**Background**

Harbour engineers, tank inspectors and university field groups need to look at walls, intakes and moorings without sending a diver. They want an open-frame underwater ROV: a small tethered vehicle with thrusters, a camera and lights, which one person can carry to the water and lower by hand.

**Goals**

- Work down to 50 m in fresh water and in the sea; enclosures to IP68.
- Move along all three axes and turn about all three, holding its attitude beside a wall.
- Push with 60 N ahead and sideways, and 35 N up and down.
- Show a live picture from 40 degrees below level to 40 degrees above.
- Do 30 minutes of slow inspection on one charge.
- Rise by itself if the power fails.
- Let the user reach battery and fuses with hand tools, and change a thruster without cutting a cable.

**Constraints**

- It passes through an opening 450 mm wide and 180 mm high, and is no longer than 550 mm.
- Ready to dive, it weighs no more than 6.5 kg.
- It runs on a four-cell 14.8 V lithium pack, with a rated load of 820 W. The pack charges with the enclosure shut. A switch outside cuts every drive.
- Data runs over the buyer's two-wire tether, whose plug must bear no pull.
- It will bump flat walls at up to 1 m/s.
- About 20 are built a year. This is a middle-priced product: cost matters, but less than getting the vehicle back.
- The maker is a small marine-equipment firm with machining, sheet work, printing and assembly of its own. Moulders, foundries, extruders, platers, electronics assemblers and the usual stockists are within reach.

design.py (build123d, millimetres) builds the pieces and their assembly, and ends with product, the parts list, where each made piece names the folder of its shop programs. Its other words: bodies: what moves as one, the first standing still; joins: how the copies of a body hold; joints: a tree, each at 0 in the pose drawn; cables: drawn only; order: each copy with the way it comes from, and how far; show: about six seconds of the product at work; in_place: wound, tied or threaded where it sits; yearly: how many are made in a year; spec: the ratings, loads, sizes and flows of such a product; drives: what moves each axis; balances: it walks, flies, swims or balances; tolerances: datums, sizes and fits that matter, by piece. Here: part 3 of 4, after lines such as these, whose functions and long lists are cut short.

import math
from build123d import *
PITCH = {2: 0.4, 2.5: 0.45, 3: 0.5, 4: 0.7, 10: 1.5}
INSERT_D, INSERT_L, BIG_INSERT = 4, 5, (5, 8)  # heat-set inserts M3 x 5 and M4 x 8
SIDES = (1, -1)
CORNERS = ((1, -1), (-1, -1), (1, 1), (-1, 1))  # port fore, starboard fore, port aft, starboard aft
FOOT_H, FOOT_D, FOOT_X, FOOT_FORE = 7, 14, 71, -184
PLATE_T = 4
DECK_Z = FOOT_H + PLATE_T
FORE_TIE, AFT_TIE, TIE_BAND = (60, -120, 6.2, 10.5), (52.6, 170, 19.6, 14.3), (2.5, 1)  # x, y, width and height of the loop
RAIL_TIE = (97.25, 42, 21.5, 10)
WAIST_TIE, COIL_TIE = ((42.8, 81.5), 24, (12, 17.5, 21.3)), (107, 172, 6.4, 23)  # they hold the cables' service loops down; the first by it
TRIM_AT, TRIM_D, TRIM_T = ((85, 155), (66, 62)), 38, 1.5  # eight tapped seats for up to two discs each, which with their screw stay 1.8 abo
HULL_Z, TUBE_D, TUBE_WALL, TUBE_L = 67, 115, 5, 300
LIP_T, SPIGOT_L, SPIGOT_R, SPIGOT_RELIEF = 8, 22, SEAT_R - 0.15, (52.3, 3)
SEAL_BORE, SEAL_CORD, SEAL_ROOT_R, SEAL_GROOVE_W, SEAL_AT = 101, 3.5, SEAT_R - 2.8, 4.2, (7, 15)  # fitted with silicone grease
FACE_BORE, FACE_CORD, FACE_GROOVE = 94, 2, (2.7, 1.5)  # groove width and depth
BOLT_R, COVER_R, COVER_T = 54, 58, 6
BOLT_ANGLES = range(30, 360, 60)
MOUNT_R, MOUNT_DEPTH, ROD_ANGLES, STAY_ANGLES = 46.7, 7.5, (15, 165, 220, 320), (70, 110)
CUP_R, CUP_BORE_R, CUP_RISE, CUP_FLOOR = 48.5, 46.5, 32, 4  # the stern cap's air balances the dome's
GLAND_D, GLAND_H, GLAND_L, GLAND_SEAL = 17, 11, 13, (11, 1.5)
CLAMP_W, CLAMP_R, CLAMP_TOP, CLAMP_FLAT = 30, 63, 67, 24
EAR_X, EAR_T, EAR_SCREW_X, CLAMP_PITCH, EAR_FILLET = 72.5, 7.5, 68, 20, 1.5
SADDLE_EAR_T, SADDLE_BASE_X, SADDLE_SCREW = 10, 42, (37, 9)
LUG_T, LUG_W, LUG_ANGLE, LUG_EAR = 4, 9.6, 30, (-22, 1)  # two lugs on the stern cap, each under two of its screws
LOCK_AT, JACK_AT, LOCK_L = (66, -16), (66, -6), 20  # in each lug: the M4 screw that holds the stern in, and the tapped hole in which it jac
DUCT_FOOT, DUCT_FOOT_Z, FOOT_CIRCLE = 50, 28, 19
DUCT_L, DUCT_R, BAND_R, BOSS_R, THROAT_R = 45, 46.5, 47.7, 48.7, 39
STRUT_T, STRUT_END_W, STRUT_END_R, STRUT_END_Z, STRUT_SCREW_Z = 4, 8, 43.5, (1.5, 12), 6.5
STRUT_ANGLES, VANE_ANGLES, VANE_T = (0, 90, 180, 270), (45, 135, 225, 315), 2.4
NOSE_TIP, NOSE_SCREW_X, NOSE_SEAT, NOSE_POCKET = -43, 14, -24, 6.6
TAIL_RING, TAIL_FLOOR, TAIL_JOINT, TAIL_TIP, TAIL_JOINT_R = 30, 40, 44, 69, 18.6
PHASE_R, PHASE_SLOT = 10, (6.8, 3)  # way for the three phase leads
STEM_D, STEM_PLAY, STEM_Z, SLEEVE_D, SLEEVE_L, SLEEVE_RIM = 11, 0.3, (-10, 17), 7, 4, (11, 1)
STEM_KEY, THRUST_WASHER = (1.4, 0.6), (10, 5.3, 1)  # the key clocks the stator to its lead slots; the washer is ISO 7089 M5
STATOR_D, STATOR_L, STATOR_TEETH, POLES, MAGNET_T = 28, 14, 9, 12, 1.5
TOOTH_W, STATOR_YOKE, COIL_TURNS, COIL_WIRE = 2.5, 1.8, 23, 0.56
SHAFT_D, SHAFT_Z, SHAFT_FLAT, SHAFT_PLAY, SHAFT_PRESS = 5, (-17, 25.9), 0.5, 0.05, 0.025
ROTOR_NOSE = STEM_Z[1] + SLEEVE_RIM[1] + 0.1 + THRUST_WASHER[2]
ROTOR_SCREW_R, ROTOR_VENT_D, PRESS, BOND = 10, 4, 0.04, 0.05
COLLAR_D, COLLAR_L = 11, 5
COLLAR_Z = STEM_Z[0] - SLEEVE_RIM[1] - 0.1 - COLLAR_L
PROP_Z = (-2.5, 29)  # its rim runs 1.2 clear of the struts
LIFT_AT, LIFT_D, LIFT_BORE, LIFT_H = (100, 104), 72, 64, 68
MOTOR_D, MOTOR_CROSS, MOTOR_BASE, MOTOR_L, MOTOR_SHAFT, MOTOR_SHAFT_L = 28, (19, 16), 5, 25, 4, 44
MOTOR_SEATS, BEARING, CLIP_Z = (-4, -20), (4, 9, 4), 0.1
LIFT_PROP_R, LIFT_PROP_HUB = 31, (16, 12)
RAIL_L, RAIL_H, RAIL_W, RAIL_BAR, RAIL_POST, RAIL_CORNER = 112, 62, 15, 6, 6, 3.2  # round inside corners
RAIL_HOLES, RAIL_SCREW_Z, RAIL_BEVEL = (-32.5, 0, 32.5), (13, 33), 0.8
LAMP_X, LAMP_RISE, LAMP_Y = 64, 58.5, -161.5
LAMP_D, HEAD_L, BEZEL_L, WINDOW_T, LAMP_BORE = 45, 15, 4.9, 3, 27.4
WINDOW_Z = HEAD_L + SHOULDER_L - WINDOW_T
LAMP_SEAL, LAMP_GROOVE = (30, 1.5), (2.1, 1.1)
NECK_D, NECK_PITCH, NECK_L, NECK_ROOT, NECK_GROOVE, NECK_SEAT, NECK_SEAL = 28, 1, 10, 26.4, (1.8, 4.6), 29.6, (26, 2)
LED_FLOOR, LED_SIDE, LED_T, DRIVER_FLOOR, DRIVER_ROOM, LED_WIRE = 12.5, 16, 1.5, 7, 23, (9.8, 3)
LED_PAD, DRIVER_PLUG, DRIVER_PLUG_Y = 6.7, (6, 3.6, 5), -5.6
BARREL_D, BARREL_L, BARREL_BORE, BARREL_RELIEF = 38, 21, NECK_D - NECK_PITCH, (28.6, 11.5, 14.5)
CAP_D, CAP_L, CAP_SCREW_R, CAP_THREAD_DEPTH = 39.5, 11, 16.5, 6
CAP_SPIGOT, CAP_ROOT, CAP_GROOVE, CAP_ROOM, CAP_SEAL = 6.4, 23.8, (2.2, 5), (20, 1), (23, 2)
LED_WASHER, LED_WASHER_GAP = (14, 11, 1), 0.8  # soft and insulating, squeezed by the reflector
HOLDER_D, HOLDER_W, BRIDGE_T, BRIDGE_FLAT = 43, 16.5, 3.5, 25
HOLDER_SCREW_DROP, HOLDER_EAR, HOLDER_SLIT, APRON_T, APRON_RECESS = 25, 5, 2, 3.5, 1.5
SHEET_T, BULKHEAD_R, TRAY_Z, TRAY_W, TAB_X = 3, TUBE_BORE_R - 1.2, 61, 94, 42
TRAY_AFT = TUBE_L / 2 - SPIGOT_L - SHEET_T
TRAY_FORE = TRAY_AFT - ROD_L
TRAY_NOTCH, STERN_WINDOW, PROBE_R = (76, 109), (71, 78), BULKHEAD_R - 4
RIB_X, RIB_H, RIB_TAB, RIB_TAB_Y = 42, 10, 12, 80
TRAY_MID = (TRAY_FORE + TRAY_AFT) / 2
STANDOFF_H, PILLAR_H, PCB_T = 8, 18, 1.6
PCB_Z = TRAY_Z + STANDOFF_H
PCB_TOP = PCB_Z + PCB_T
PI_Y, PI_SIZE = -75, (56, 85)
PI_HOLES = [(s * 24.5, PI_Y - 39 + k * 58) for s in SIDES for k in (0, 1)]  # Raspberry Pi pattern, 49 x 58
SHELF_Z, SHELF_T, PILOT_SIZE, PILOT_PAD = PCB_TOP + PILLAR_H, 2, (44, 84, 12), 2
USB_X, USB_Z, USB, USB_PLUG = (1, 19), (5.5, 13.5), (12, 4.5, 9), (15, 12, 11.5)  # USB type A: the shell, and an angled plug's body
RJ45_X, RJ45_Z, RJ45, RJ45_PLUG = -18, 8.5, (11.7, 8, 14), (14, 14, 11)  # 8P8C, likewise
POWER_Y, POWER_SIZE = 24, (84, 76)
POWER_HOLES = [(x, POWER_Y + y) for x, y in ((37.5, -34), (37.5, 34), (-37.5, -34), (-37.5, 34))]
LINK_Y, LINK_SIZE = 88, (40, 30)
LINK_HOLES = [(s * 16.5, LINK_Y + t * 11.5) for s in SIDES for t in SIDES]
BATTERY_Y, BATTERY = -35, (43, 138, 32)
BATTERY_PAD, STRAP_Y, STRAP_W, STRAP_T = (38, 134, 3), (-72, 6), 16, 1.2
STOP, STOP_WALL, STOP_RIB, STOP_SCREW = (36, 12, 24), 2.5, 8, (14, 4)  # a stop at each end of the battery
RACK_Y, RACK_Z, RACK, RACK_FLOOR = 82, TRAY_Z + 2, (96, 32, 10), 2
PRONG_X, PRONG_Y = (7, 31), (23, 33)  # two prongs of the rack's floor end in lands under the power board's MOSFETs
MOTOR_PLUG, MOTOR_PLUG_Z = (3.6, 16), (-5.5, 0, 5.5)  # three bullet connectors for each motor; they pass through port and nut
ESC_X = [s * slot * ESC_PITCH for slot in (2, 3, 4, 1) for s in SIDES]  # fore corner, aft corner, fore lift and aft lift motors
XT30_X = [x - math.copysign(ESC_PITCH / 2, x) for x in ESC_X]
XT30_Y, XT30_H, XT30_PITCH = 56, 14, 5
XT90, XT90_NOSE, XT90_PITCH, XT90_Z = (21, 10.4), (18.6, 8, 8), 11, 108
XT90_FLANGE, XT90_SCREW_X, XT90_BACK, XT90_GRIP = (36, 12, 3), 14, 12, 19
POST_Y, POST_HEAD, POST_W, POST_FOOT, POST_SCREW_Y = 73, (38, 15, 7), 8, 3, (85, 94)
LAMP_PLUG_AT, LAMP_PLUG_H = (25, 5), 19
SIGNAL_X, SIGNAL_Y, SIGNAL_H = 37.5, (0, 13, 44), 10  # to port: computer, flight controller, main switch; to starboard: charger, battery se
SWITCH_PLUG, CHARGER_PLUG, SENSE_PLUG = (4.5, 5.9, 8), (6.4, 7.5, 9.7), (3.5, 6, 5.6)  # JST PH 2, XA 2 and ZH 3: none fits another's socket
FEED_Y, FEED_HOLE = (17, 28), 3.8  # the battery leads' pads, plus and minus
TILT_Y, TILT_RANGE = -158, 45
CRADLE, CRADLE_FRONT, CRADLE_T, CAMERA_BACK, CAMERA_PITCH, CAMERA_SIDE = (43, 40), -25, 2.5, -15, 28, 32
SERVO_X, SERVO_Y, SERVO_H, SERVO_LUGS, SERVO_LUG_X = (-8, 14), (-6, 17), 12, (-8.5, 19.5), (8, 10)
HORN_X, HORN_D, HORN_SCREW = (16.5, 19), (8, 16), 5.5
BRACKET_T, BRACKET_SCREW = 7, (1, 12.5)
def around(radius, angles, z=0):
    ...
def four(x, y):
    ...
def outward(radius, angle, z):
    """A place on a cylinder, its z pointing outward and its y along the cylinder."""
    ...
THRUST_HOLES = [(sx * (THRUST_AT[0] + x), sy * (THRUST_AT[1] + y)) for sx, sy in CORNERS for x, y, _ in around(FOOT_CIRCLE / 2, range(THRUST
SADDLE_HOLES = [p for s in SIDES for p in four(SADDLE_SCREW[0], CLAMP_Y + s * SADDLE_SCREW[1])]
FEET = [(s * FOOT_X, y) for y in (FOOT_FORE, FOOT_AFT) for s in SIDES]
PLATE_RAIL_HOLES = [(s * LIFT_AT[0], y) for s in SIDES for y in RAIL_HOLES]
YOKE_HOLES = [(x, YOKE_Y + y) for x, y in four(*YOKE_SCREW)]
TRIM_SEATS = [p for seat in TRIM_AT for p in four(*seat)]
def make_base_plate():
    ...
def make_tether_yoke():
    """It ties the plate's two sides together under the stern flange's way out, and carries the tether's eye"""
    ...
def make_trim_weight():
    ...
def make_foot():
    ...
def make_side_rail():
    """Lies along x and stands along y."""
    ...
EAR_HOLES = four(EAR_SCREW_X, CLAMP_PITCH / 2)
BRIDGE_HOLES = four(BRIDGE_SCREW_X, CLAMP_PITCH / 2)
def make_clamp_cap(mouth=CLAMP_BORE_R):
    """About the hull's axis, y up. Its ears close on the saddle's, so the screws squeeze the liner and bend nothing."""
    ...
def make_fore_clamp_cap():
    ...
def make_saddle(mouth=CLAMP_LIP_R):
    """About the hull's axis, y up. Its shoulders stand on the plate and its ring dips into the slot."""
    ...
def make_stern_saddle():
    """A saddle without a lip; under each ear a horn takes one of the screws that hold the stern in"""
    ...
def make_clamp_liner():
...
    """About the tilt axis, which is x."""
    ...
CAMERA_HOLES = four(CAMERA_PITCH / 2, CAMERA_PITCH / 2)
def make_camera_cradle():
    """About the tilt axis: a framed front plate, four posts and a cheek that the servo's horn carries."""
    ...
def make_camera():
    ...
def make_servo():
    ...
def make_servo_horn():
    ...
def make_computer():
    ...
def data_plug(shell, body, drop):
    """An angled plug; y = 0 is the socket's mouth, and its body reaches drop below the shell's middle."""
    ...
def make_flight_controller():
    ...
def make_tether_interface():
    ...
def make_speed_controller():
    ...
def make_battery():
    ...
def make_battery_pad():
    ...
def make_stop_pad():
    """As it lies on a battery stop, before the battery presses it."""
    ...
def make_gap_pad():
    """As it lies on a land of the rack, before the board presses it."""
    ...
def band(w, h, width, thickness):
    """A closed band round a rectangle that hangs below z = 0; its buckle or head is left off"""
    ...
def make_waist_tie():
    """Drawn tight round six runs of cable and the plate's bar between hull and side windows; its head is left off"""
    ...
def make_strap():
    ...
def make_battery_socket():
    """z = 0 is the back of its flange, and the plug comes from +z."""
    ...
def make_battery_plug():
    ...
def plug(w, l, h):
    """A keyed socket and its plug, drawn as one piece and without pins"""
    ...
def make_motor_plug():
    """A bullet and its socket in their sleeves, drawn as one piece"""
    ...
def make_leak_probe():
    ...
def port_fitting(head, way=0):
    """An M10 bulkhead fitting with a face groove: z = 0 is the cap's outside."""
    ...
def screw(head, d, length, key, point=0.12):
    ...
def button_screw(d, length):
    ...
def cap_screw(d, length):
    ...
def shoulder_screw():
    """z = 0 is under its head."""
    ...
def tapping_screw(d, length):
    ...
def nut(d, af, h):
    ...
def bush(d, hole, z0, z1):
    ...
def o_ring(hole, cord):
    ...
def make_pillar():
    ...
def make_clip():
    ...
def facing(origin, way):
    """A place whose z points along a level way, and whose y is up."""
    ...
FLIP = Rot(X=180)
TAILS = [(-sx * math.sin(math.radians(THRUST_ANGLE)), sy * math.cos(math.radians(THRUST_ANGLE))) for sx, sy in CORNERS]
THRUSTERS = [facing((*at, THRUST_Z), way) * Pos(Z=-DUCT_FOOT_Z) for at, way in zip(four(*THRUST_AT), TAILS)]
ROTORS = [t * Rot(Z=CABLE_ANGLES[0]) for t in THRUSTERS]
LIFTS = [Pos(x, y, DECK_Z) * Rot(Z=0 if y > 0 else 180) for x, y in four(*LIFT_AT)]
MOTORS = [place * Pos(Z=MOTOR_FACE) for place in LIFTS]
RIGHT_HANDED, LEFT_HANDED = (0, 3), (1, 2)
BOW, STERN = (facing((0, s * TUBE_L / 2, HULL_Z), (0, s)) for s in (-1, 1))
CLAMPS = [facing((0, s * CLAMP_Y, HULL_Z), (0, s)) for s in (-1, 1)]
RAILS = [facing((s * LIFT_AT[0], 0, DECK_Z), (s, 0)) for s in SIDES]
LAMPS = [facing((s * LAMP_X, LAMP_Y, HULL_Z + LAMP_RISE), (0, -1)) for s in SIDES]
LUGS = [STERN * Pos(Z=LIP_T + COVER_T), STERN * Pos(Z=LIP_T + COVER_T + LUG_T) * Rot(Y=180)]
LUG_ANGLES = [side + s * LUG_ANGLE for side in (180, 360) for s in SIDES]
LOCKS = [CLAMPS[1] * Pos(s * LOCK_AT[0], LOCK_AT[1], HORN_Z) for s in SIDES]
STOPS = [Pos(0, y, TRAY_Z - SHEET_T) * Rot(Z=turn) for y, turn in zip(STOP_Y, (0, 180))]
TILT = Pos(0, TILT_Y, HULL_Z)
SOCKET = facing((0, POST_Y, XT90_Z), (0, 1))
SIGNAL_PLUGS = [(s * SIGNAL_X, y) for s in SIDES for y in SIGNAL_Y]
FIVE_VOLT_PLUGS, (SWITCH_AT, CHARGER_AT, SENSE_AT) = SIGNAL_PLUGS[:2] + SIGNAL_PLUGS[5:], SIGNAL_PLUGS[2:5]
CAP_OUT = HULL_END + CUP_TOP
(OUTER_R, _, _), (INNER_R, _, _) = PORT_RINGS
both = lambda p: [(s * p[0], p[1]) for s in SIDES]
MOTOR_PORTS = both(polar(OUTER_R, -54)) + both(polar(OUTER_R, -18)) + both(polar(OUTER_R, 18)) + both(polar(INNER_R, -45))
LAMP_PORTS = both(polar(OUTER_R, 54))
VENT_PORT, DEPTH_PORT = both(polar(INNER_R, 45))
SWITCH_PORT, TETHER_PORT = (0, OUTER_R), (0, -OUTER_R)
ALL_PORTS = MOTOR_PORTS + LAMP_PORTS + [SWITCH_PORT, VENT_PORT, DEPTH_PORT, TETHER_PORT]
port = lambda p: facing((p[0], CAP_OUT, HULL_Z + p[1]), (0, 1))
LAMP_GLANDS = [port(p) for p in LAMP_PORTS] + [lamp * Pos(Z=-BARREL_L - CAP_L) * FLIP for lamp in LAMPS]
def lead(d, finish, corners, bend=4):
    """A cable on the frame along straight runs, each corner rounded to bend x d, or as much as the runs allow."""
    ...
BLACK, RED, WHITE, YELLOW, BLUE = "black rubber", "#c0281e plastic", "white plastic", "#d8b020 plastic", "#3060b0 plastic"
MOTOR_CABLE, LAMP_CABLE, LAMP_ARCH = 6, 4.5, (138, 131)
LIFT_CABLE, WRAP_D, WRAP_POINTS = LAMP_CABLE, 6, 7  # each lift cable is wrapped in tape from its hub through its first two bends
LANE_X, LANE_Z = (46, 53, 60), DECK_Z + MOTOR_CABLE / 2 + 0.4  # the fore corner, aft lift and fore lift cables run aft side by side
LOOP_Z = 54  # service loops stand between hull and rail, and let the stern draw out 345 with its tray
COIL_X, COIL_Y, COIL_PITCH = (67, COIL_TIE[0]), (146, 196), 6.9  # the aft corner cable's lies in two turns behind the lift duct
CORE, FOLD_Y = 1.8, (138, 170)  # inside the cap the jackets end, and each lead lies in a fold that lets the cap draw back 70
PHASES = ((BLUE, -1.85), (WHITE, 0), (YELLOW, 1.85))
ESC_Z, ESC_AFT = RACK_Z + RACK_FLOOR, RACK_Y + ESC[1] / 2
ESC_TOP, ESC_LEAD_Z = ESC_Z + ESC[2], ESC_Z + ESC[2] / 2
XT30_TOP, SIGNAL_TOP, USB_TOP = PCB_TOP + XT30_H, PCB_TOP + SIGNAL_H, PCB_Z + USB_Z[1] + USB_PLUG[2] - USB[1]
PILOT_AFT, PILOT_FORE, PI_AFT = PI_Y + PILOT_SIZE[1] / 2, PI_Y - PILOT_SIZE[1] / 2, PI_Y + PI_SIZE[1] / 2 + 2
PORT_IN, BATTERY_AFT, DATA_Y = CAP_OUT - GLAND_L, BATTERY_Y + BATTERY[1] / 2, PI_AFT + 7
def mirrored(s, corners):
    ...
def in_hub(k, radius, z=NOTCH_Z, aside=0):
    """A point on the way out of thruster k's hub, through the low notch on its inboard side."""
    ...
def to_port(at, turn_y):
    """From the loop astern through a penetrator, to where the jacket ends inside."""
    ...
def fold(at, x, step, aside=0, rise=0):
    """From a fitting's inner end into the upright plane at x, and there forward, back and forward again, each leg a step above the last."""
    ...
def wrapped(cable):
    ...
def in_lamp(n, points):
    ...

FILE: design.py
def wiring():
    """Signal leads of two to four thin cores are drawn as one cable each, and the epoxy that pots each jacket in its thruster is left off"""
    out, lift_y, lift_z, lamp_in = [], LIFT_AT[1] - 11.5, DECK_Z + MOTOR_FACE, GLAND_L - BARREL_L - CAP_L
    for n, s in enumerate(SIDES):
        inner, middle, outer = LANE_X
        way = [(113, -153, LANE_Z), (60, -145, LANE_Z), (60, -92, LANE_Z), (72, -62, LANE_Z), (70, 73, LANE_Z), (60.5, 73, LOOP_Z), (60.5, -84, LOOP_Z), (inner, -84, LANE_Z), (inner, CAP_OUT + 30, LANE_Z)]
        out.append(lead(MOTOR_CABLE, BLACK, [in_hub(n, 16), in_hub(n, 45)] + mirrored(s, way) + to_port(MOTOR_PORTS[n], CAP_OUT + 30), 3.3))
        turn = [(COIL_X[i], COIL_Y[j]) for i, j in ((0, 0), (0, 1), (1, 1), (1, 0))]
        way = [(120, 151, LANE_Z)] + [(*turn[k % 4], LANE_Z + (k + 0.6) * COIL_PITCH / 4) for k in range(9)] + [(70, CAP_OUT + 32, 34)]
        out.append(lead(MOTOR_CABLE, BLACK, [in_hub(2 + n, 16), in_hub(2 + n, 45)] + mirrored(s, way) + to_port(MOTOR_PORTS[2 + n], CAP_OUT + 32), 3.3))
        way = [(LIFT_AT[0], -lift_y, lift_z), (LIFT_AT[0] - 1, -73, 96), (92, -42, 91), (82, -22, 55), (79, 2, LANE_Z), (79, 42, LANE_Z), (74, 42, LOOP_Z), (74, -73, LOOP_Z), (outer, -73, LANE_Z), (outer, CAP_OUT + 42, LANE_Z)]
        out += wrapped(lead(LIFT_CABLE, BLACK, mirrored(s, way) + to_port(MOTOR_PORTS[4 + n], CAP_OUT + 42), 4.4))
        way = [(LIFT_AT[0], lift_y, lift_z), (LIFT_AT[0], 79, 86), (92, 42, 85), (84, 0, 74), (66, -50, LOOP_Z + 7), (62, -96, LOOP_Z + 2), (middle, -96, LANE_Z), (middle, CAP_OUT + 38, LANE_Z)]
        out += wrapped(lead(LIFT_CABLE, BLACK, mirrored(s, way) + to_port(MOTOR_PORTS[6 + n], CAP_OUT + 38), 4.4))
        z, arch, (gx, gy), lane = HULL_Z + LAMP_RISE, LAMP_ARCH[n], LAMP_PLUG_AT, ((middle + outer) / 2, LANE_Z + 4.1)
        way = [(LAMP_X, LAMP_Y - lamp_in, z), (LAMP_X, -104, z), (65, -72, arch - 1), (66, -38, arch), (66, -2, arch - 15), (66, 28, 98), (67, 50, 70), (67, 54, 40), (59, -40, 46.5), (59, -77, 46.5), (lane[0], -77, lane[1]),
               (lane[0], CAP_OUT + 4, lane[1]), (60, CAP_OUT + 14, 55), (56, CAP_OUT + 24, HULL_Z + LAMP_PORTS[n][1])]
        out.append(lead(LAMP_CABLE, BLACK, mirrored(s, way) + to_port(LAMP_PORTS[n], CAP_OUT + 30), 14))
        out.append(lead(2.2, BLACK, mirrored(s, fold(LAMP_PORTS[0], 16, -13.4) + [(18, 126, 94), (gx, 104, 104.5), (gx, gy, 104.5), (gx, gy, PCB_TOP + LAMP_PLUG_H)])))
        # The cores lie in a loop, long enough to be plugged in with the lamp's cap off
        loop = [(0, 0, lamp_in), (0, 0, -15), (7, -7, -13), (10, 4, -11.5), (-1, 10, -10), (-10, 3, -8.5), (-7, DRIVER_PLUG_Y, -7), (0, DRIVER_PLUG_Y, -5), (0, DRIVER_PLUG_Y, DRIVER_FLOOR - PCB_T - DRIVER_PLUG[2])]
        out.append(lead(1.4, BLACK, in_lamp(n, loop)))
        for colour, side in ((RED, 1), (BLACK, -1)):
            x, top = LED_WIRE[0] - 0.8, LED_FLOOR + LED_T + 0.6
            out.append(lead(1, colour, in_lamp(n, [(x, side * 0.6, DRIVER_FLOOR - 1), (x + 0.4, side * 0.6, top + 0.4), (x, side * 5, top), (LED_PAD, side * LED_PAD, top)]), 3.2))
    for k in range(4):
        for colour, aside in PHASES:
            out.append(lead(CORE, colour, [in_hub(k, 16, aside=aside), in_hub(k, PHASE_R, aside=aside), in_hub(k, PHASE_R, -1.4, aside)]))
    for x, at in zip(ESC_X, MOTOR_PORTS):
        plane, end = x - math.copysign(1, x), ESC_AFT + MOTOR_PLUG[1]
        for (colour, aside), z in zip(PHASES, MOTOR_PLUG_Z):
            out.append(lead(CORE, colour, fold(at, plane, math.copysign(11.4, -at[1]), aside) + [(plane + aside, end + 12, ESC_LEAD_Z + z), (x, end + 2, ESC_LEAD_Z + z), (x, end, ESC_LEAD_Z + z)], 3.2))
    for x, outlet in zip(ESC_X, XT30_X):
        for colour, y0, y1, rise in ((BLACK, XT30_Y + XT30_PITCH / 2, RACK_Y - 8.5, 7.8), (RED, XT30_Y - XT30_PITCH / 2, RACK_Y - 3.5, 10.6)):
            out.append(lead(2.4, colour, [(outlet, y0, XT30_TOP), (outlet, y0, XT30_TOP + rise), (x, y1, XT30_TOP + rise), (x, y1, ESC_TOP)]))
        pin = x / 3 + math.copysign(5, x)
        out.append(lead(1.2, WHITE, [(x, RACK_Y + 5, ESC_TOP), (x, RACK_Y + 5, 97.5), (x, 50, 97.5), (pin, 15, 97.5), (pin, PILOT_AFT, 97.5)]))
    for colour, s, pad_y in ((RED, 1, FEED_Y[0]), (BLACK, -1, FEED_Y[1])):
        x, back = s * XT90_PITCH / 2, POST_Y + XT90_NOSE[2] + XT90_GRIP
        out.append(lead(4, colour, [(x, POST_Y - XT90_BACK, XT90_Z), (x, pad_y + 22, XT90_Z), (0, pad_y, XT90_Z), (0, pad_y, PCB_TOP)]))
        out.append(lead(4, colour, [(x, back, XT90_Z), (x, back + 13, XT90_Z), (s * 2.2, back + 13, 88), (s * 2.2, back + 13, 30), (s * 2.2, BATTERY_AFT, 30)], 3.2))
    computer, pilot, switch, charger, sense, link = SIGNAL_PLUGS
    for colour, aside in ((RED, 1.2), (BLACK, -1.2)):
        x, z = computer[0] + aside, 87 + aside
        out.append(lead(1.8, colour, [(x, computer[1], SIGNAL_TOP), (x, computer[1], z), (x, -100 - 2 * aside, z), (33, -100 - 2 * aside, 75), (27, -100 - 2 * aside, 75)]))
    top, net = HULL_Z + OUTER_R, PCB_Z + RJ45_Z
    camera = lead(2.5, BLACK, [(-13, TILT_Y + CAMERA_BACK + 3, HULL_Z), (-13, -156, HULL_Z), (-17, -146, HULL_Z - 4), (-14, -134, 74), (-14, -119, 75), (-12, -104, 83.5), (33, -72, 84), (33, -50, 97), (33, DATA_Y - 4, 98.5),
                               (USB_X[1], DATA_Y, 98.5), (USB_X[1], DATA_Y, USB_TOP)], 3.2)
    camera["through"] = [["camera", *camera["through"][0][1:]]] + camera["through"][4:]
    return out + [
        camera,
        *[lead(1.2, colour, fold(SWITCH_PORT, 0, -8, x) + [(10 + x, 116, top), (22 + x, 84, 100), (22 + x, 68, 100), (switch[0] + x, 54, 99.5), (switch[0] + x, switch[1], 92), (switch[0] + x, switch[1], PCB_TOP + SWITCH_PLUG[2])])
          for colour, x in ((RED, -1), (BLACK, 1))],  # main switch
        lead(1.6, YELLOW, fold(DEPTH_PORT, -9, 10, rise=7) + [(-12, 122, 100), (-20.5, 95, 101), (-20.5, 40, 101), (-12, 0, 101), (-12, PILOT_AFT, 101)]),  # depth sensor
        lead(2, BLUE, fold(TETHER_PORT, 0, 14.6, 1.3) + [(10, 120, 44.5), (10, LINK_Y + 7.5, 44.5)]),  # tether pair
        lead(2.4, RED, fold(TETHER_PORT, 0, 14.6, -1.3) + [(-8, 124, 48), (-26, 114, 46), (-26, 100, 53), (-26, 35, 53),
                                                           (charger[0], 10, 53), (charger[0], -17.5, 53), (charger[0], -17.5, 90), (*charger, 90), (*charger, PCB_TOP + CHARGER_PLUG[2])]),  # charger pair
        lead(3, BLUE, [(-20, LINK_Y - 3, 44.5), (-31, LINK_Y - 3, 44.5), (-33, 40, 44.5), (-34, -23, 42), (-34.5, -23, net), (RJ45_X - RJ45_PLUG[0] / 2, -23, net)], 3.2),  # Ethernet
        lead(2, RED, [(*link, SIGNAL_TOP), (*link, 90), (link[0], 64, 90), (link[0], 64, 51), (-30, LINK_Y + 4, 48), (-20, LINK_Y + 4, 46)]),  # interface supply
        lead(2, RED, [(*pilot, SIGNAL_TOP), (*pilot, 94), (33, -5, 94), (10, -12, 94), (10, PILOT_AFT, 94)]),  # flight controller supply, lamp signal
        lead(2, WHITE, [(*sense, PCB_TOP + SENSE_PLUG[2]), (*sense, 94), (-32, -5, 94), (-10, -12, 94), (-10, PILOT_AFT, 94)]),  # battery volts and amps
        lead(3, BLACK, [(USB_X[0], DATA_Y, USB_TOP), (USB_X[0], DATA_Y, 100), (USB_X[0], PILOT_AFT, 100)]),  # USB
        *[lead(1.1, colour, [(x, TILT_Y + SERVO_Y[1], HULL_Z), (x, -135, HULL_Z), (x, -135, 99), (x, PILOT_FORE, 99)]) for colour, x in ((BLACK, -5.2), (RED, -4), (YELLOW, -2.8))],  # servo
        lead(1.2, WHITE, [(0, TRAY_AFT - 4, HULL_Z - PROBE_R), (0, 110, HULL_Z - PROBE_R), (-26, 70, 30), (-27, -27, 30), (-28, -27, 101), (-18, -27, 101), (-18, PILOT_AFT, 101)]),  # leak probe
    ]


if __name__ == "__main__":
    base_plate, foot, side_rail, saddle, clamp_cap = make_base_plate(), make_foot(), make_side_rail(), make_saddle(), make_clamp_cap()
    liner, trim_weight, cage, lamp_cap = make_clamp_liner(), make_trim_weight(), make_magnet_cage(), make_lamp_cap()
    flange, duct, pad, tail_cone, motor_base, nose_cone = make_flange(), make_duct(), make_thruster_pad(), make_tail_cone(), make_motor_base(), make_nose_cone()
    propeller_right, propeller_left, rotor_base, rotor_ring, shaft, collar = make_propeller_right(), make_propeller_left(), make_rotor_base(), make_rotor_ring(), make_shaft(), make_collar()
    stator, magnet, sleeve = make_stator(), make_magnet(), make_sleeve()
    lift_duct, lift_stator, lift_rotor, clip = make_lift_duct(), make_lift_stator(), make_lift_rotor(), make_clip()
    lift_right, lift_left = make_lift_propeller_right(), make_lift_propeller_left()
    head, bezel, window, reflector, barrel, led, led_driver = make_lamp_head(), make_lamp_bezel(), make_lamp_window(), make_reflector(), make_lamp_barrel(), make_led(), make_led_driver()
    tie_rod, controller, strap, pillar = make_tie_rod(), make_speed_controller(), make_strap(), make_pillar()
    xt30, lamp_plug, signal_plug, motor_plug, driver_plug = plug(5.2, 10.2, XT30_H), plug(12, 7.5, LAMP_PLUG_H), plug(5.8, 10, SIGNAL_H), make_motor_plug(), plug(*DRIVER_PLUG)
    usb_plug, net_plug = data_plug(USB, USB_PLUG, USB[1]), data_plug(RJ45, RJ45_PLUG, RJ45_PLUG[2] / 2)
    motor_gland, lamp_gland = (port_fitting([(6, 5), (6, GLAND_H - 1), (5, GLAND_H)], d) for d in (MOTOR_CABLE, LAMP_CABLE))  # drawn as one with their potting
    m25x6, m3x8, m3x10, m3x12, m4x6, m4x12, m4x16 = (button_screw(*size) for size in ((2.5, 6), (3, 8), (3, 10), (3, 12), (4, 6), (4, 12), (4, 16)))
    cover_screw, motor_screw, window_screw, lamp_screw, horn_screw = cap_screw(3, 12), cap_screw(3, 6), shoulder_screw(), cap_screw(2, 16), cap_screw(2, 5)
    long_tapper, short_tapper, small_tapper = tapping_screw(2.9, 13), tapping_screw(2.9, 9.5), tapping_screw(2.2, 6.5)
    strut_screw, set_screw = screw([(1.5, -1.5), (3, 0)], 3, STRUT_SCREW_L, 2, 0.3), screw([(1.5, 0)], 3, 3, 1.5)
    insert, standoff, port_nut, lock_nut = bush(INSERT_D, 3, -INSERT_L, 0), nut(2.5, 4.5, STANDOFF_H), nut(10, 16, 5), nut(4, 7, 5)
    inner_ring, outer_ring = bush(5.6, BEARING[0], 0, BEARING[2]), bush(BEARING[1], 5.7, 0, BEARING[2])
    big_insert, thrust_washer, cap_seal, rail_tie = bush(BIG_INSERT[0], 4, -BIG_INSERT[1], 0), bush(*THRUST_WASHER[:2], 0, THRUST_WASHER[2]), o_ring(*CAP_SEAL), band(*RAIL_TIE[2:], *TIE_BAND)
    tube_seal, face_seal, gland_seal, lamp_seal, neck_seal = o_ring(SEAL_BORE, SEAL_CORD), o_ring(FACE_BORE, FACE_CORD), o_ring(*GLAND_SEAL), o_ring(*LAMP_SEAL), o_ring(*NECK_SEAL)
    led_washer, rib, long_tie, short_tie = bush(*LED_WASHER[:2], 0, LED_WASHER[2]), make_tray_rib(), band(*AFT_TIE[2:], *TIE_BAND), band(*FORE_TIE[2:], *TIE_BAND)
    battery_stop, stop_pad, gap_pad, lug, lug_screw, lock_screw = make_battery_stop(), make_stop_pad(), make_gap_pad(), make_stern_lug(), cap_screw(3, 16), cap_screw(4, LOCK_L)
    waist_tie, coil_tie = make_waist_tie(), band(*COIL_TIE[2:], *TIE_BAND)
    under = lambda x, y: Pos(x, y, FOOT_H) * FLIP
    below_tray = lambda x, y: Pos(x, y, TRAY_Z - SHEET_T) * FLIP
    stern_bulkhead, bow_bulkhead = STERN * Pos(Z=-SPIGOT_L - SHEET_T), facing((0, TRAY_FORE, HULL_Z), (0, -1))

    assembly = Compound(children=[
        Pos(Z=FOOT_H) * base_plate,  # Base plate-1
        *[Pos(x, y, 0) * foot for x, y in FEET],  # Foot
        *[Pos(x, y, DECK_Z) * m3x10 for x, y in FEET],  # Foot screw

        *[Pos(x, y, FOOT_H) * FLIP * short_tie for x, y in both(FORE_TIE)],  # Fore cable tie
        *[Pos(x, y, FOOT_H) * FLIP * long_tie for x, y in both(AFT_TIE)],  # Aft cable tie
        Pos(*RAIL_TIE[:2], FOOT_H) * FLIP * rail_tie,  # Rail cable tie-1
        *[Pos(Y=WAIST_TIE[1]) * Rot(Z=turn) * waist_tie for turn in (0, 180)],  # Waist cable tie
        *[Pos(x, y, FOOT_H) * FLIP * coil_tie for x, y in both(COIL_TIE)],  # Quarter cable tie
        Pos(Z=FOOT_H - PLATE_T) * make_tether_yoke(),  # Tether yoke-1
        *[Pos(x, y, DECK_Z) * m3x8 for x, y in YOKE_HOLES],  # Yoke screw
        *[under(*p) * trim_weight for p in TRIM_SEATS[:2]],  # Trim weight
        *[under(*p) * Pos(Z=TRIM_T) * m4x6 for p in TRIM_SEATS[:2]],  # Trim screw
        *[place * side_rail for place in RAILS],  # Side rail
        *[under(*p) * m3x10 for p in PLATE_RAIL_HOLES],  # Rail screw
        CLAMPS[0] * saddle,  # Saddle-1
        CLAMPS[1] * make_stern_saddle(),  # Stern saddle-1
        *[place * Pos(x, DECK_Z - HULL_Z, z) * Rot(X=90) * insert for place in CLAMPS for x, z in four(*SADDLE_SCREW)],  # Saddle insert
        *[place * Pos(x, 0, z) * Rot(X=-90) * big_insert for place in CLAMPS for x, z in EAR_HOLES],  # Ear insert
        *[under(*p) * m3x10 for p in SADDLE_HOLES],  # Saddle screw
        CLAMPS[0] * make_fore_clamp_cap(),  # Fore clamp cap-1
        *[CLAMPS[0] * Pos(x, CLAMP_TOP, z) * Rot(X=-90) * big_insert for x, z in BRIDGE_HOLES],  # Bridge insert
        CLAMPS[1] * clamp_cap,  # Clamp cap-1
        *[place * Rot(Z=turn) * liner for turn in (180, 0) for place in CLAMPS],  # Clamp liner
        *[place * Pos(x, EAR_T, z) * Rot(X=-90) * m4x16 for place in CLAMPS for x, z in EAR_HOLES],  # Clamp screw
        facing((0, 0, HULL_Z), (0, 1)) * make_tube(),  # Tube-1
        *[end * flange for end in (BOW, STERN)],  # Flange
        *[end * Pos(Z=-z) * tube_seal for end in (BOW, STERN) for z in SEAL_AT],  # Tube seal
        *[end * Pos(Z=LIP_T - FACE_GROOVE[1] / 2) * face_seal for end in (BOW, STERN)],  # Face seal
        BOW * Pos(Z=LIP_T) * make_dome(),  # Dome-1
        BOW * Pos(Z=LIP_T) * make_dome_ring(),  # Dome ring-1
        STERN * Pos(Z=LIP_T) * make_stern_cap(),  # Stern cap-1
        *[end * Pos(*p) * cover_screw for end, angles in ((BOW, BOLT_ANGLES), (STERN, BOLT_ANGLES[1::3])) for p in around(BOLT_R, angles, LIP_T + COVER_T)],  # Cover screw
        *[place * lug for place in LUGS],  # Stern lug
        *[STERN * Pos(*p) * lug_screw for p in around(BOLT_R, LUG_ANGLES, LIP_T + COVER_T + LUG_T)],  # Lug screw
        *[place * big_insert for place in LOCKS],  # Lock insert
        *[place * Pos(Z=LUG_T) * lock_screw for place in LOCKS],  # Lock screw
        *[port(p) * motor_gland for p in MOTOR_PORTS[:4]],  # Motor penetrator
        *[port(p) * lamp_gland for p in MOTOR_PORTS[4:]],  # Lift penetrator
        *[place * lamp_gland for place in LAMP_GLANDS],  # Lamp penetrator
        port(SWITCH_PORT) * port_fitting([(6, 5), (6, 8), (8, 8), (8, 18), (7, 19)]),  # Main switch-1
        port(VENT_PORT) * port_fitting([(5, 5), (5, 7), (7.5, 7), (7.5, 14), (6.5, 15)]),  # Vent plug-1
        port(DEPTH_PORT) * port_fitting([(6, 5), (5, 8)]),  # Depth sensor-1
        port(TETHER_PORT) * port_fitting([(7, 5), (7, 21), (6, 22)]),  # Tether socket-1
        *[place * Pos(Z=0.55) * gland_seal for place in [port(p) for p in ALL_PORTS] + LAMP_GLANDS[-2:]],  # Port seal
        *[port(p) * Pos(Z=-CUP_FLOOR) * FLIP * port_nut for p in ALL_PORTS],  # Port nut
        *[t * Pos(0, -DUCT_FOOT, DUCT_FOOT_Z) * Rot(X=90) * pad for t in THRUSTERS],  # Thruster pad
        *[t * duct for t in THRUSTERS],  # Duct
        *[t * Pos(x, -DUCT_FOOT, DUCT_FOOT_Z + z) * Rot(X=90) * insert for t in THRUSTERS for x, z in FOOT_HOLES],  # Duct insert
        *[under(*p) * m3x12 for p in THRUST_HOLES],  # Thruster screw
        *[t * tail_cone for t in THRUSTERS],  # Tail cone
        *[t * Pos(Z=TAIL_FLOOR) * FLIP * long_tapper for t in THRUSTERS],  # Tail screw
        *[t * motor_base for t in THRUSTERS],  # Motor base
        *[t * outward(BOSS_R, a, STRUT_SCREW_Z) * strut_screw for t in THRUSTERS for a in STRUT_ANGLES],  # Strut screw
        *[t * nose_cone for t in THRUSTERS],  # Nose cone
        *[t * Pos(s * NOSE_SCREW_X, 0, NOSE_SEAT) * FLIP * long_tapper for t in THRUSTERS for s in SIDES],  # Nose screw
        *[t * stator for t in THRUSTERS],  # Stator
        *[t * place * sleeve for t in THRUSTERS for place in (Pos(Z=STEM_Z[0]) * FLIP, Pos(Z=STEM_Z[1]))],  # Sleeve bearing
        *[r * rotor_base for r in ROTORS],  # Rotor base
        *[r * rotor_ring for r in ROTORS],  # Rotor ring
        *[r * cage for r in ROTORS],  # Magnet cage
        *[r * Pos(Z=ROTOR_NOSE - THRUST_WASHER[2]) * thrust_washer for r in ROTORS],  # Thrust washer
        *[r * Rot(Z=k * 360 / POLES) * magnet for r in ROTORS for k in range(POLES)],  # Magnet
        *[r * shaft for r in ROTORS],  # Shaft
        *[r * Pos(Z=COLLAR_Z) * collar for r in ROTORS],  # Collar
        *[r * outward(SHAFT_D / 2 - SHAFT_FLAT + 3, 0, COLLAR_Z + COLLAR_L / 2) * set_screw for r in ROTORS],  # Collar screw
        *[ROTORS[k] * propeller_right for k in RIGHT_HANDED],  # Right propeller
        *[ROTORS[k] * propeller_left for k in LEFT_HANDED],  # Left propeller
        *[r * Pos(*p) * m3x8 for r in ROTORS for p in around(ROTOR_SCREW_R, (0, 180), PROP_Z[1])],  # Propeller screw
        *[place * lift_duct for place in LIFTS],  # Lift duct
        *[place * outward(LIFT_AT[1] - RAIL_L / 2, 270, z) * insert for place in LIFTS for z in RAIL_SCREW_Z],  # Lift insert
        *[place * outward(LIFT_AT[1] - RAIL_L / 2 + RAIL_POST, 270, z) * m3x10 for place in LIFTS for z in RAIL_SCREW_Z],  # Lift duct screw
        *[m * lift_stator for m in MOTORS],  # Lift stator
        *[m * lift_rotor for m in MOTORS],  # Lift rotor
        *[m * Pos(Z=z) * outer_ring for m in MOTORS for z in MOTOR_SEATS],  # Bearing outer ring
        *[m * Pos(Z=z) * inner_ring for m in MOTORS for z in MOTOR_SEATS],  # Bearing inner ring
        *[m * Pos(Z=CLIP_Z) * clip for m in MOTORS],  # Shaft clip
        *[place * Pos(x, y, MOTOR_SCREW_SEAT) * motor_screw for place in LIFTS for x, y, _ in MOTOR_HOLES],  # Motor screw
        *[MOTORS[k] * Pos(Z=-MOTOR_L - LIFT_PROP_HUB[1]) * lift_right for k in RIGHT_HANDED],  # Right lift propeller
        *[MOTORS[k] * Pos(Z=-MOTOR_L - LIFT_PROP_HUB[1]) * lift_left for k in LEFT_HANDED],  # Left lift propeller
        *[m * Pos(Z=-MOTOR_L - LIFT_PROP_HUB[1]) * FLIP * lock_nut for m in MOTORS],  # Propeller nut
        CLAMPS[0] * make_lamp_bridge(),  # Lamp bridge-1
        *[CLAMPS[0] * Pos(x, CLAMP_TOP + BRIDGE_T, z) * Rot(X=-90) * m4x12 for x, z in BRIDGE_HOLES],  # Bridge screw
        *[CLAMPS[0] * Pos(s * (LAMP_X + HOLDER_EAR), LAMP_RISE - HOLDER_SCREW_DROP, (CLAMP_W - HOLDER_W) / 2) * Rot(Y=s * 90) * long_tapper for s in SIDES],  # Holder screw
        *[lamp * head for lamp in LAMPS],  # Lamp head
        *[lamp * barrel for lamp in LAMPS],  # Lamp barrel
        *[lamp * Pos(Z=-BARREL_L) * lamp_cap for lamp in LAMPS],  # Lamp cap
        *[lamp * Pos(Z=sum(CAP_GROOVE) / 2 - BARREL_L) * cap_seal for lamp in LAMPS],  # Cap seal
        *[lamp * Pos(x, y, -BARREL_L - CAP_L) * FLIP * lamp_screw for lamp in LAMPS for x, y, _ in CAP_HOLES],  # Lamp cap screw
        *[lamp * Pos(Z=HEAD_L) * bezel for lamp in LAMPS],  # Lamp bezel
        *[lamp * Pos(Z=WINDOW_Z) * window for lamp in LAMPS],  # Lamp window
        *[lamp * Pos(Z=REFLECTOR_Z) * reflector for lamp in LAMPS],  # Reflector
        *[lamp * Pos(Z=LED_FLOOR + LED_T) * led_washer for lamp in LAMPS],  # LED washer
        *[lamp * Pos(Z=LED_FLOOR) * led for lamp in LAMPS],  # LED
        *[lamp * Pos(Z=DRIVER_FLOOR) * led_driver for lamp in LAMPS],  # LED driver
        *[lamp * Pos(0, DRIVER_PLUG_Y, DRIVER_FLOOR - PCB_T) * FLIP * driver_plug for lamp in LAMPS],  # Driver plug
        *[lamp * Pos(Z=z - LAMP_GROOVE[1] / 2) * lamp_seal for lamp in LAMPS for z in (HEAD_L, HEAD_L + BEZEL_L)],  # Lamp seal
        *[lamp * Pos(Z=-sum(NECK_GROOVE) / 2) * neck_seal for lamp in LAMPS],  # Neck seal
        *[lamp * Pos(x, y, WINDOW_Z + WINDOW_T) * window_screw for lamp in LAMPS for x, y, _ in LAMP_HOLES],  # Window screw
        stern_bulkhead * make_stern_bulkhead(),  # Stern bulkhead-1
        bow_bulkhead * make_bow_bulkhead(),  # Bow bulkhead-1
        *[stern_bulkhead * Pos(*p) * tie_rod for p in around(MOUNT_R, ROD_ANGLES)],  # Tie rod
        *[stern_bulkhead * Pos(*p) * FLIP * m3x8 for p in around(MOUNT_R, STAY_ANGLES)],  # Stern bulkhead screw
        *[bow_bulkhead * Pos(*p) * m3x8 for p in around(MOUNT_R, ROD_ANGLES, SHEET_T)],  # Bow bulkhead screw
        Pos(Z=TRAY_Z - SHEET_T) * make_tray(),  # Tray-1
        *[facing((s * (RIB_X - SHEET_T / 2), TRAY_MID, TRAY_Z - SHEET_T), (s, 0)) * rib for s in SIDES],  # Tray rib
        *[place * standoff for place in [Pos(x, y, TRAY_Z) for x, y in PI_HOLES + POWER_HOLES] + [below_tray(*p) for p in LINK_HOLES]],  # Standoff
        *[place * m25x6 for place in [below_tray(*p) for p in PI_HOLES + POWER_HOLES] + [Pos(x, y, TRAY_Z) for x, y in LINK_HOLES]],  # Standoff screw
        Pos(0, PI_Y, PCB_Z) * make_computer(),  # Computer-1
        *[Pos(x, PI_AFT, PCB_Z + USB_Z[1]) * usb_plug for x in USB_X],  # USB plug
        Pos(RJ45_X, PI_AFT, PCB_Z + RJ45_Z) * net_plug,  # Ethernet plug-1
        *[Pos(x, y, PCB_TOP) * pillar for x, y in PI_HOLES],  # Pillar
        Pos(0, PI_Y, SHELF_Z) * make_shelf(),  # Shelf-1
        *[Pos(x, y, SHELF_Z + SHELF_T) * m25x6 for x, y in PI_HOLES],  # Shelf screw
        Pos(0, PI_Y, SHELF_Z + SHELF_T) * make_flight_controller(),  # Flight controller-1
        Pos(0, POWER_Y, PCB_Z) * make_power_board(),  # Power board-1
        *[Pos(x, y, PCB_TOP) * m25x6 for x, y in POWER_HOLES],  # Power board screw
        *[Pos(x, XT30_Y, PCB_TOP) * xt30 for x in XT30_X],  # Controller plug
        *[Pos(x, y, PCB_TOP) * lamp_plug for x, y in both(LAMP_PLUG_AT)],  # Lamp plug
        *[Pos(x, y, PCB_TOP) * signal_plug for x, y in FIVE_VOLT_PLUGS],  # Signal plug
        Pos(*SWITCH_AT, PCB_TOP) * plug(*SWITCH_PLUG),  # Switch plug-1
        Pos(*CHARGER_AT, PCB_TOP) * plug(*CHARGER_PLUG),  # Charger plug-1
        Pos(*SENSE_AT, PCB_TOP) * plug(*SENSE_PLUG),  # Sense plug-1
        Pos(0, LINK_Y, TRAY_Z - SHEET_T - STANDOFF_H) * make_tether_interface(),  # Tether interface-1
        *[below_tray(*p) * Pos(Z=STANDOFF_H + PCB_T) * m25x6 for p in LINK_HOLES],  # Interface screw
        Pos(0, RACK_Y, RACK_Z) * make_controller_rack(),  # Controller rack-1
        *[stern_bulkhead * Pos(x, y, SHEET_T) * m3x10 for x, y in RACK_SCREWS],  # Rack screw
        *[Pos(x, RACK_Y, ESC_Z) * controller for x in ESC_X],  # Speed controller
        *[facing((x, ESC_AFT, ESC_LEAD_Z + z), (0, 1)) * motor_plug for x in ESC_X for z in MOTOR_PLUG_Z],  # Motor plug
        *[Pos(s * sum(PRONG_X) / 2, sum(PRONG_Y) / 2, RACK_Z + LAND_H) * gap_pad for s in SIDES],  # Thermal pad
        Pos(0, POST_Y, RACK_Z + RACK[2]) * make_socket_post(),  # Socket post-1
        *[Pos(0, y, RACK_Z + RACK[2] + POST_FOOT) * m3x8 for y in POST_SCREW_Y],  # Post screw
        SOCKET * make_battery_socket(),  # Battery socket-1
        *[SOCKET * Pos(s * XT90_SCREW_X, 0, XT90_FLANGE[2]) * short_tapper for s in SIDES],  # Socket screw
        SOCKET * make_battery_plug(),  # Battery plug-1
        Pos(0, BATTERY_Y, TRAY_Z - SHEET_T) * make_battery_pad(),  # Battery pad-1
        Pos(0, BATTERY_Y, TRAY_Z - SHEET_T - BATTERY_PAD[2]) * make_battery(),  # Battery-1
        *[Pos(0, y, TRAY_Z) * strap for y in STRAP_Y],  # Battery strap
        *[place * battery_stop for place in STOPS],  # Battery stop
        *[place * Pos(Z=-STOP[2]) * stop_pad for place in STOPS],  # Stop pad
        *[Pos(x, y, TRAY_Z - SHEET_T) * insert for x, y in STOP_HOLES],  # Stop insert
        *[Pos(x, y, TRAY_Z) * m3x8 for x, y in STOP_HOLES],  # Stop screw
        stern_bulkhead * Pos(0, -PROBE_R, 0) * FLIP * make_leak_probe(),  # Leak probe-1
        TILT * make_servo_bracket(),  # Servo bracket-1
        *[bow_bulkhead * Pos(BRACKET_SCREW[0], s * BRACKET_SCREW[1], 0) * FLIP * short_tapper for s in SIDES],  # Bracket screw
        TILT * make_servo(),  # Servo-1
        TILT * make_servo_horn(),  # Servo horn-1
        *[TILT * Pos(SERVO_LUG_X[1], y, 0) * Rot(Y=90) * small_tapper for y in SERVO_LUGS],  # Servo screw
        TILT * make_camera_cradle(),  # Camera cradle-1
        *[TILT * Pos(HORN_X[1] + CRADLE_T, 0, s * HORN_SCREW) * Rot(Y=90) * horn_screw for s in SIDES],  # Horn screw
        TILT * make_camera(),  # Camera-1
        *[TILT * Pos(x, CAMERA_BACK, z) * Rot(X=-90) * small_tapper for x, z in CAMERA_HOLES],  # Camera screw
    ])


# ---------------------------------------------------------------- product
def copies(name, count, group=0):
    """The names of one group of count copies."""
    return [f"{name}-{group * count + n + 1}" for n in range(count)]


def one(name, k):
    return f"{name}-{k + 1}"


def put(names, way=None, travel=30):
    step = {"put": [names] if isinstance(names, str) else names}
    return step | {"from": list(way), "travel": travel} if way else step


def stretched(names):
    """O-rings are stretched over a spigot into their grooves; "opened" stands for that"""
    return {"put": names, "in_place": "opened"}


def group(name, *steps):
    return {"group": name, "steps": list(steps)}


def handed(name, k):
    return one(f"Right {name}", RIGHT_HANDED.index(k)) if k in RIGHT_HANDED else one(f"Left {name}", LEFT_HANDED.index(k))


def axis_of(place):
    return [round(v, 6) for v in Plane(place).z_dir]


def made(folder, material, finish):
    return {"folder": folder, "material": material, "finish": finish}


def unit(name, material, finish, grams, **more):
    return {"bought": name, "material": material, "finish": finish, "grams": grams, **more}


def stainless(name):
    return {"bought": name, "material": "stainless steel 316", "finish": "stainless steel"}


def seal(hole, cord):
    return {"bought": f"ORING {hole}x{cord}", "material": "rubber FKM"}


def thread(male, d, start, end, pitch=None):
    return {"male": male, "d": d, "pitch": pitch or PITCH[d], "from": list(start), "to": list(end)}


ABOVE, BELOW, AHEAD, ASTERN, PORT, STARBOARD = (0, 0, 1), (0, 0, -1), (0, -1, 0), (0, 1, 0), (1, 0, 0), (-1, 0, 0)
NAMES = ("port fore", "starboard fore", "port aft", "starboard aft")
HAND = [1 if k in RIGHT_HANDED else -1 for k in range(4)]
FORWARD = [-hand * sy for hand, (_, sy) in zip(HAND, CORNERS)]  # the way each corner propeller turns to drive ahead
ALU, ACETAL, ANODISED, NYLON = "aluminium 6061-T6", "acetal (POM)", "#1b1c1e anodised", "#18191b plastic"
LIFT_MOTOR = "flooded brushless motor 2212, 14.8 V 60 W, 4 mm shaft"
TIE_NAMES = ("Fore cable tie", "Waist cable tie", "Quarter cable tie", "Aft cable tie")
TIES = [tie for name in TIE_NAMES for tie in copies(name, 2)] + ["Rail cable tie-1"]
SADDLES, CAPS = ("Saddle-1", "Stern saddle-1"), ("Fore clamp cap-1", "Clamp cap-1")
BOARD_PLUGS = copies("Controller plug", 8) + copies("Lamp plug", 2) + copies("Signal plug", 3) + ["Switch plug-1", "Charger plug-1", "Sense plug-1"]
PORT_THREAD = [thread(True, 10, (0, 0, 0), (0, 0, -GLAND_L))]


def thruster_steps(k):
    tail, nose = (*TAILS[k], 0), (-TAILS[k][0], -TAILS[k][1], 0)
    front, rear = copies("Sleeve bearing", 2, k)
    return [
        group(f"rotor {k}", put(one("Rotor base", k)), put(one("Shaft", k), tail, 50), put(one("Thrust washer", k), nose, 50), put(one("Rotor ring", k), nose, 50), put(one("Magnet cage", k), nose, 40),
              put(copies("Magnet", POLES, k), nose, 40), put(handed("propeller", k), tail, 50), put(copies("Propeller screw", 2, k), tail)),
        group(f"motor {k}", put(one("Motor base", k)), put(one("Stator", k), tail), put(front, nose), put(rear, tail), put(f"@rotor {k}", tail, 50), put(one("Collar", k), nose),
              put(one("Collar screw", k), axis_of(ROTORS[k] * outward(1, 0, 0))), put(one("Nose cone", k), nose), put(copies("Nose screw", 2, k), nose, 40)),
        group(f"thruster {k}", put(one("Duct", k)), put(copies("Duct insert", 4, k), BELOW), put(one("Tail cone", k), tail), put(one("Tail screw", k), nose, 60), put(f"@motor {k}", nose, 50),
              *[put(name, axis_of(THRUSTERS[k] * outward(1, a, 0))) for name, a in zip(copies("Strut screw", 4, k), STRUT_ANGLES)]),
        put(one("Thruster pad", k), ABOVE), put(f"@thruster {k}", ABOVE, 120), put(copies("Thruster screw", 4, k), BELOW)]


def lift_steps(k):
    motor = [one(name, k) for name in ("Lift stator", "Lift rotor", "Shaft clip")] + copies("Bearing outer ring", 2, k) + copies("Bearing inner ring", 2, k)
    inboard = AHEAD if CORNERS[k][1] > 0 else ASTERN
    return [
        group(f"lift motor {k}", put(motor), put(handed("lift propeller", k), BELOW), put(one("Propeller nut", k), BELOW)),
        group(f"lift {k}", put(one("Lift duct", k)), put(copies("Lift insert", 2, k), inboard), put(f"@lift motor {k}", BELOW, 75), put(copies("Motor screw", 4, k), ABOVE)),
        put(f"@lift {k}", ABOVE, 80)]


def lamp_steps(k):
    inner, outer = copies("Lamp seal", 2, k)
    return [group(f"lamp {k}", put(one("Lamp head", k)), put(one("LED", k), AHEAD), put(one("LED driver", k), ASTERN), put(one("Driver plug", k), ASTERN), put(inner, AHEAD), put(one("Lamp bezel", k), AHEAD),
                  put(one("LED washer", k), AHEAD), put(one("Reflector", k), AHEAD), put(outer, AHEAD), put(one("Lamp window", k), AHEAD), put(copies("Window screw", 4, k), AHEAD),
                  stretched([one("Neck seal", k)]), put(one("Lamp barrel", k), ASTERN)),
            group(f"lamp cap {k}", put(one("Lamp cap", k)), stretched([one("Cap seal", k)]), put(one("Port seal", 14 + k), ASTERN), put(one("Lamp penetrator", 2 + k), ASTERN))]


def port_steps(inner):
    """The fittings of the cap's inner or outer ring. Their nuts take a thin slotted tube spanner, 21 across, which passes over the cable."""
    fittings = copies("Motor penetrator", 4) + copies("Lift penetrator", 4) + copies("Lamp penetrator", 2) + ["Main switch-1", "Vent plug-1", "Depth sensor-1", "Tether socket-1"]
    ring = [k for k, p in enumerate(ALL_PORTS) if (math.hypot(*p) < OUTER_R - 1) == inner]
    return [put([one("Port seal", k) for k in ring], ASTERN), put([fittings[k] for k in ring], ASTERN), put([one("Port nut", k) for k in ring], AHEAD, 40)]


CLAMP_STEPS = [
    *[group(f"saddle {k}", put(SADDLES[k]), put(copies("Saddle insert", 4, k), BELOW), put(copies("Ear insert", 4, k), ABOVE), *more, put(one("Clamp liner", k), ABOVE, 70))
      for k, more in enumerate(([], [put(copies("Lock insert", 2), ASTERN)]))],
    group("fore cap", put(CAPS[0]), put(copies("Bridge insert", 4), ABOVE), put("Clamp liner-3", BELOW, 70)),
    group("aft cap", put(CAPS[1]), put("Clamp liner-4", BELOW, 70))]

HULL_STEPS = [
    group("power board", put("Power board-1"), put(BOARD_PLUGS, ABOVE)),
    *[group(f"stop {k}", put(one("Battery stop", k)), put(copies("Stop insert", 2, k), ABOVE), put(one("Stop pad", k), way)) for k, way in enumerate((AHEAD, ASTERN))],
    group("tray", put("Tray-1"), put(copies("Tray rib", 2), BELOW), put("@stop 0", BELOW), put("@stop 1", BELOW), put(copies("Stop screw", 4), ABOVE),
          put(copies("Standoff", 8), ABOVE), put(copies("Standoff screw", 8), BELOW), put(copies("Standoff", 4, 2), BELOW), put(copies("Standoff screw", 4, 2), ABOVE),
          put("Tether interface-1", BELOW), put(copies("Interface screw", 4), BELOW), put("Battery pad-1", BELOW),
          put("Computer-1", ABOVE), put(copies("Pillar", 4), ABOVE), put("Shelf-1", ABOVE), put(copies("Shelf screw", 4), ABOVE), put("Flight controller-1", ABOVE)),
    *[group(f"controller {k}", put(one("Speed controller", k)), put(copies("Motor plug", 3, k), ASTERN)) for k in range(8)],
    group("rack", put("Controller rack-1"), *[put(f"@controller {k}", ABOVE) for k in range(8)], put("Stern bulkhead-1", ASTERN), put(copies("Rack screw", 2), ASTERN)),
    group("socket", put("Socket post-1"), put("Battery socket-1", ASTERN), put(copies("Socket screw", 2), ASTERN)),
    group("camera", put("Camera cradle-1"), put("Camera-1", ASTERN, 40), put(copies("Camera screw", 4), ASTERN, 40)),
    group("bow bulkhead", put("Servo bracket-1"), put(["Servo-1", "Servo horn-1"], PORT), put(copies("Servo screw", 2), PORT), put("@camera", AHEAD, 50), put(copies("Horn screw", 2), PORT),
          put("Bow bulkhead-1", ASTERN), put(copies("Bracket screw", 2), ASTERN)),
    group("cap", put("Stern cap-1"), *port_steps(True), *port_steps(False)),
    group("stern", put("Flange-2"), stretched(copies("Tube seal", 2, 1)), put("Face seal-2", ASTERN), put("@cap", ASTERN), put(copies("Cover screw", 2, 3), ASTERN),
          put(copies("Stern lug", 2), ASTERN, 60), put(copies("Lug screw", 4), ASTERN),
          put("@rack", AHEAD), put(copies("Stern bulkhead screw", 2), AHEAD), put("Leak probe-1", AHEAD), put("@tray", AHEAD, 260),
          put(copies("Thermal pad", 2), ABOVE), put("@power board", ABOVE, 60), put(copies("Power board screw", 4), ABOVE), put(copies("USB plug", 2) + ["Ethernet plug-1"], ASTERN, 15),
          put(copies("Tie rod", 4), AHEAD, 260), put("@bow bulkhead", AHEAD), put(copies("Bow bulkhead screw", 4), AHEAD), put("@socket", ABOVE, 50), put(copies("Post screw", 2), ABOVE, 50),
          put("Battery-1", BELOW, 50), {"put": copies("Battery strap", 2), "in_place": "tied"}, put("Battery plug-1", ASTERN, 12)),
    group("bow", put("Flange-1"), stretched(copies("Tube seal", 2)), put("Face seal-1", AHEAD), put("Dome-1", AHEAD), put("Dome ring-1", AHEAD, 60), put(copies("Cover screw", 6), AHEAD)),
    group("hull", put("Tube-1"), put("@bow", AHEAD, 70))]

product = {
    "name": "Open-frame underwater ROV",
    "yearly": 20,
    "pieces": {
        "Base plate": made("base_plate", "aluminium 5052-H32", "#77767a anodised"),
        "Foot": made("foot", ACETAL, NYLON),
        "Side rail": made("side_rail", ACETAL, "#2b2e33 plastic"),
        "Trim weight": made("trim_weight", "stainless steel 316", "stainless steel"),
        "Saddle": made("saddle", "PA12", NYLON),
        "Stern saddle": made("stern_saddle", "PA12", NYLON),
        "Tether yoke": made("tether_yoke", "aluminium 5052-H32", "#77767a anodised"),
        "Stern lug": made("stern_lug", "aluminium 5052-H32", ANODISED),
        "Clamp cap": made("clamp_cap", "PA12", "#222428 plastic"),
        "Fore clamp cap": made("fore_clamp_cap", "PA12", "#222428 plastic"),
        "Tube": made("tube", "acrylic", "clear"),
        "Flange": made("flange", ALU, ANODISED),
        "Dome": made("dome", "acrylic", "clear"),
        "Dome ring": made("dome_ring", ALU, ANODISED),
        "Stern cap": made("stern_cap", ALU, ANODISED),
        "Thruster pad": made("thruster_pad", ACETAL, NYLON),
        # Ducts, cones and propellers of this pattern are moulded in thousands; at 20 vehicles a year they are printed
        "Duct": made("duct", "PA12", NYLON),
        "Tail cone": made("tail_cone", "PA12", NYLON),
        "Motor base": made("motor_base", "PA12", NYLON),
        "Nose cone": made("nose_cone", "PA12", NYLON),
        "Right propeller": made("propeller_right", "PA12", "#232a3a plastic"),
        "Left propeller": made("propeller_left", "PA12", "#232a3a plastic"),
        "Rotor base": made("rotor_base", ALU, ANODISED),
        "Rotor ring": made("rotor_ring", "stainless steel 430", "black paint"),
        "Magnet cage": made("magnet_cage", "PA12", NYLON),
        "Shaft": made("shaft", "stainless steel 316", "stainless steel"),
        "Collar": made("collar", "stainless steel 316", "stainless steel"),
        "Lift duct": made("lift_duct", "ASA", "#9fd046 plastic"),
        "Right lift propeller": made("lift_propeller_right", "PA12", NYLON),
        "Left lift propeller": made("lift_propeller_left", "PA12", NYLON),
        "Lamp bridge": made("lamp_bridge", "PA12", NYLON),
        "Lamp head": made("lamp_head", ALU, "aluminium") | {"threads": [thread(True, NECK_D, (0, 0, -NECK_GROOVE[1]), (0, 0, -NECK_L), NECK_PITCH)]},
        "Lamp bezel": made("lamp_bezel", ALU, "#3d4044 anodised"),
        "Lamp barrel": made("lamp_barrel", ALU, ANODISED) | {"threads": [thread(False, NECK_D, (0, 0, -NECK_GROOVE[1]), (0, 0, -BARREL_RELIEF[1]), NECK_PITCH)]},
        "Lamp cap": made("lamp_cap", ALU, ANODISED),
        "Lamp window": made("lamp_window", "acrylic", "clear"),
        "Reflector": made("reflector", ALU, "polished aluminium"),
        "Stern bulkhead": made("stern_bulkhead", "aluminium 5052-H32", "aluminium"),
        "Bow bulkhead": made("bow_bulkhead", "ABS", NYLON),
        "Tray": made("tray", "ABS", NYLON),
        "Tray rib": made("tray_rib", "ABS", NYLON),
        "Battery stop": made("battery_stop", "PA12", NYLON),
        "Shelf": made("shelf", "ABS", NYLON),
        "Tie rod": made("tie_rod", ALU, "aluminium"),
        "Controller rack": made("controller_rack", ALU, "aluminium"),
        "Socket post": made("socket_post", "PA12", NYLON),
        "Power board": made("power_board", "FR4", "#1d5a32 plastic"),
        "Servo bracket": made("servo_bracket", "PA12", NYLON),
        "Camera cradle": made("camera_cradle", "PA12", "#2c2d30 plastic"),
        "Stator": unit(f"brushless motor stator {STATOR_D} x {STATOR_L} with keyway and nine coils in star, each {COIL_TURNS} turns of {COIL_WIRE} wire, epoxy-dipped, 14.8 V 135 W", "electrical steel M270-35A", "copper", 48),
        "Magnet": unit("neodymium arc magnet N42, 14 x 6 x 1.5, epoxy-coated", "neodymium", "nickel", 0.95),
        "Sleeve bearing": unit("flanged sleeve bearing 5 x 7 x 5 for use under water, fibre-filled PPS with solid lubricant", "PPS-GF40", "#55575a plastic", 0.25),
        "Lift stator": unit(LIFT_MOTOR, "aluminium 6061-T6", "copper", 27, threads=[thread(False, 3, (x, y, 0), (x, y, -MOTOR_BASE)) for x, y, _ in MOTOR_HOLES]),
        "Lift rotor": unit(LIFT_MOTOR, "stainless steel 430", ANODISED, 24, threads=[thread(True, 4, (0, 0, 1 - MOTOR_L - LIFT_PROP_HUB[1]), (0, 0, -MOTOR_SHAFT_L))]),
        "Bearing outer ring": unit(LIFT_MOTOR, "stainless steel 420", "stainless steel", 0.7),
        "Bearing inner ring": unit(LIFT_MOTOR, "stainless steel 420", "stainless steel", 0.3),
        "Shaft clip": unit(LIFT_MOTOR, "stainless steel 420", "stainless steel", 0.1),
        "Motor penetrator": unit("potted penetrator M10 for 6 mm cable", ALU, "aluminium", 5, threads=PORT_THREAD),
        **{name: unit("potted penetrator M10 for 4.5 mm cable", ALU, "aluminium", 5.5, threads=PORT_THREAD) for name in ("Lamp penetrator", "Lift penetrator")},
        "Main switch": unit("sealed rotary main switch M10, 24 V 1 A", ALU, "#b02a22 anodised", 10, threads=PORT_THREAD),
        "Vent plug": unit("pressure relief valve 0.2 bar with vent plug M10", ALU, ANODISED, 8, threads=PORT_THREAD),
        "Depth sensor": unit("depth sensor 30 bar, I2C, M10", ALU, "#b02a22 anodised", 7, threads=PORT_THREAD),
        "Tether socket": unit("four-pin underwater tether socket M10 with dust cap, 3 A", ALU, ANODISED, 12, threads=PORT_THREAD),
        "LED": unit("COB LED 12 V 10 W on a 16 mm aluminium board", ALU, "#e6d860 plastic", 1.2),
        "LED washer": unit("silicone washer 14 x 11 x 1", "silicone", "white plastic", 0.1),
        "LED driver": unit("constant-current LED driver 17 mm, 12 to 18 V in, PWM dimming, thermal cut-out", "FR4", "#1d5a32 plastic", 2),
        "Computer": unit("Raspberry Pi single-board computer 5 V 6 W", "FR4", "#1d5a32 plastic", 45),
        "Flight controller": unit("flight controller with inertial unit 5 V 2 W, on foam tape", "ABS", "#3a3c40 plastic", 34),
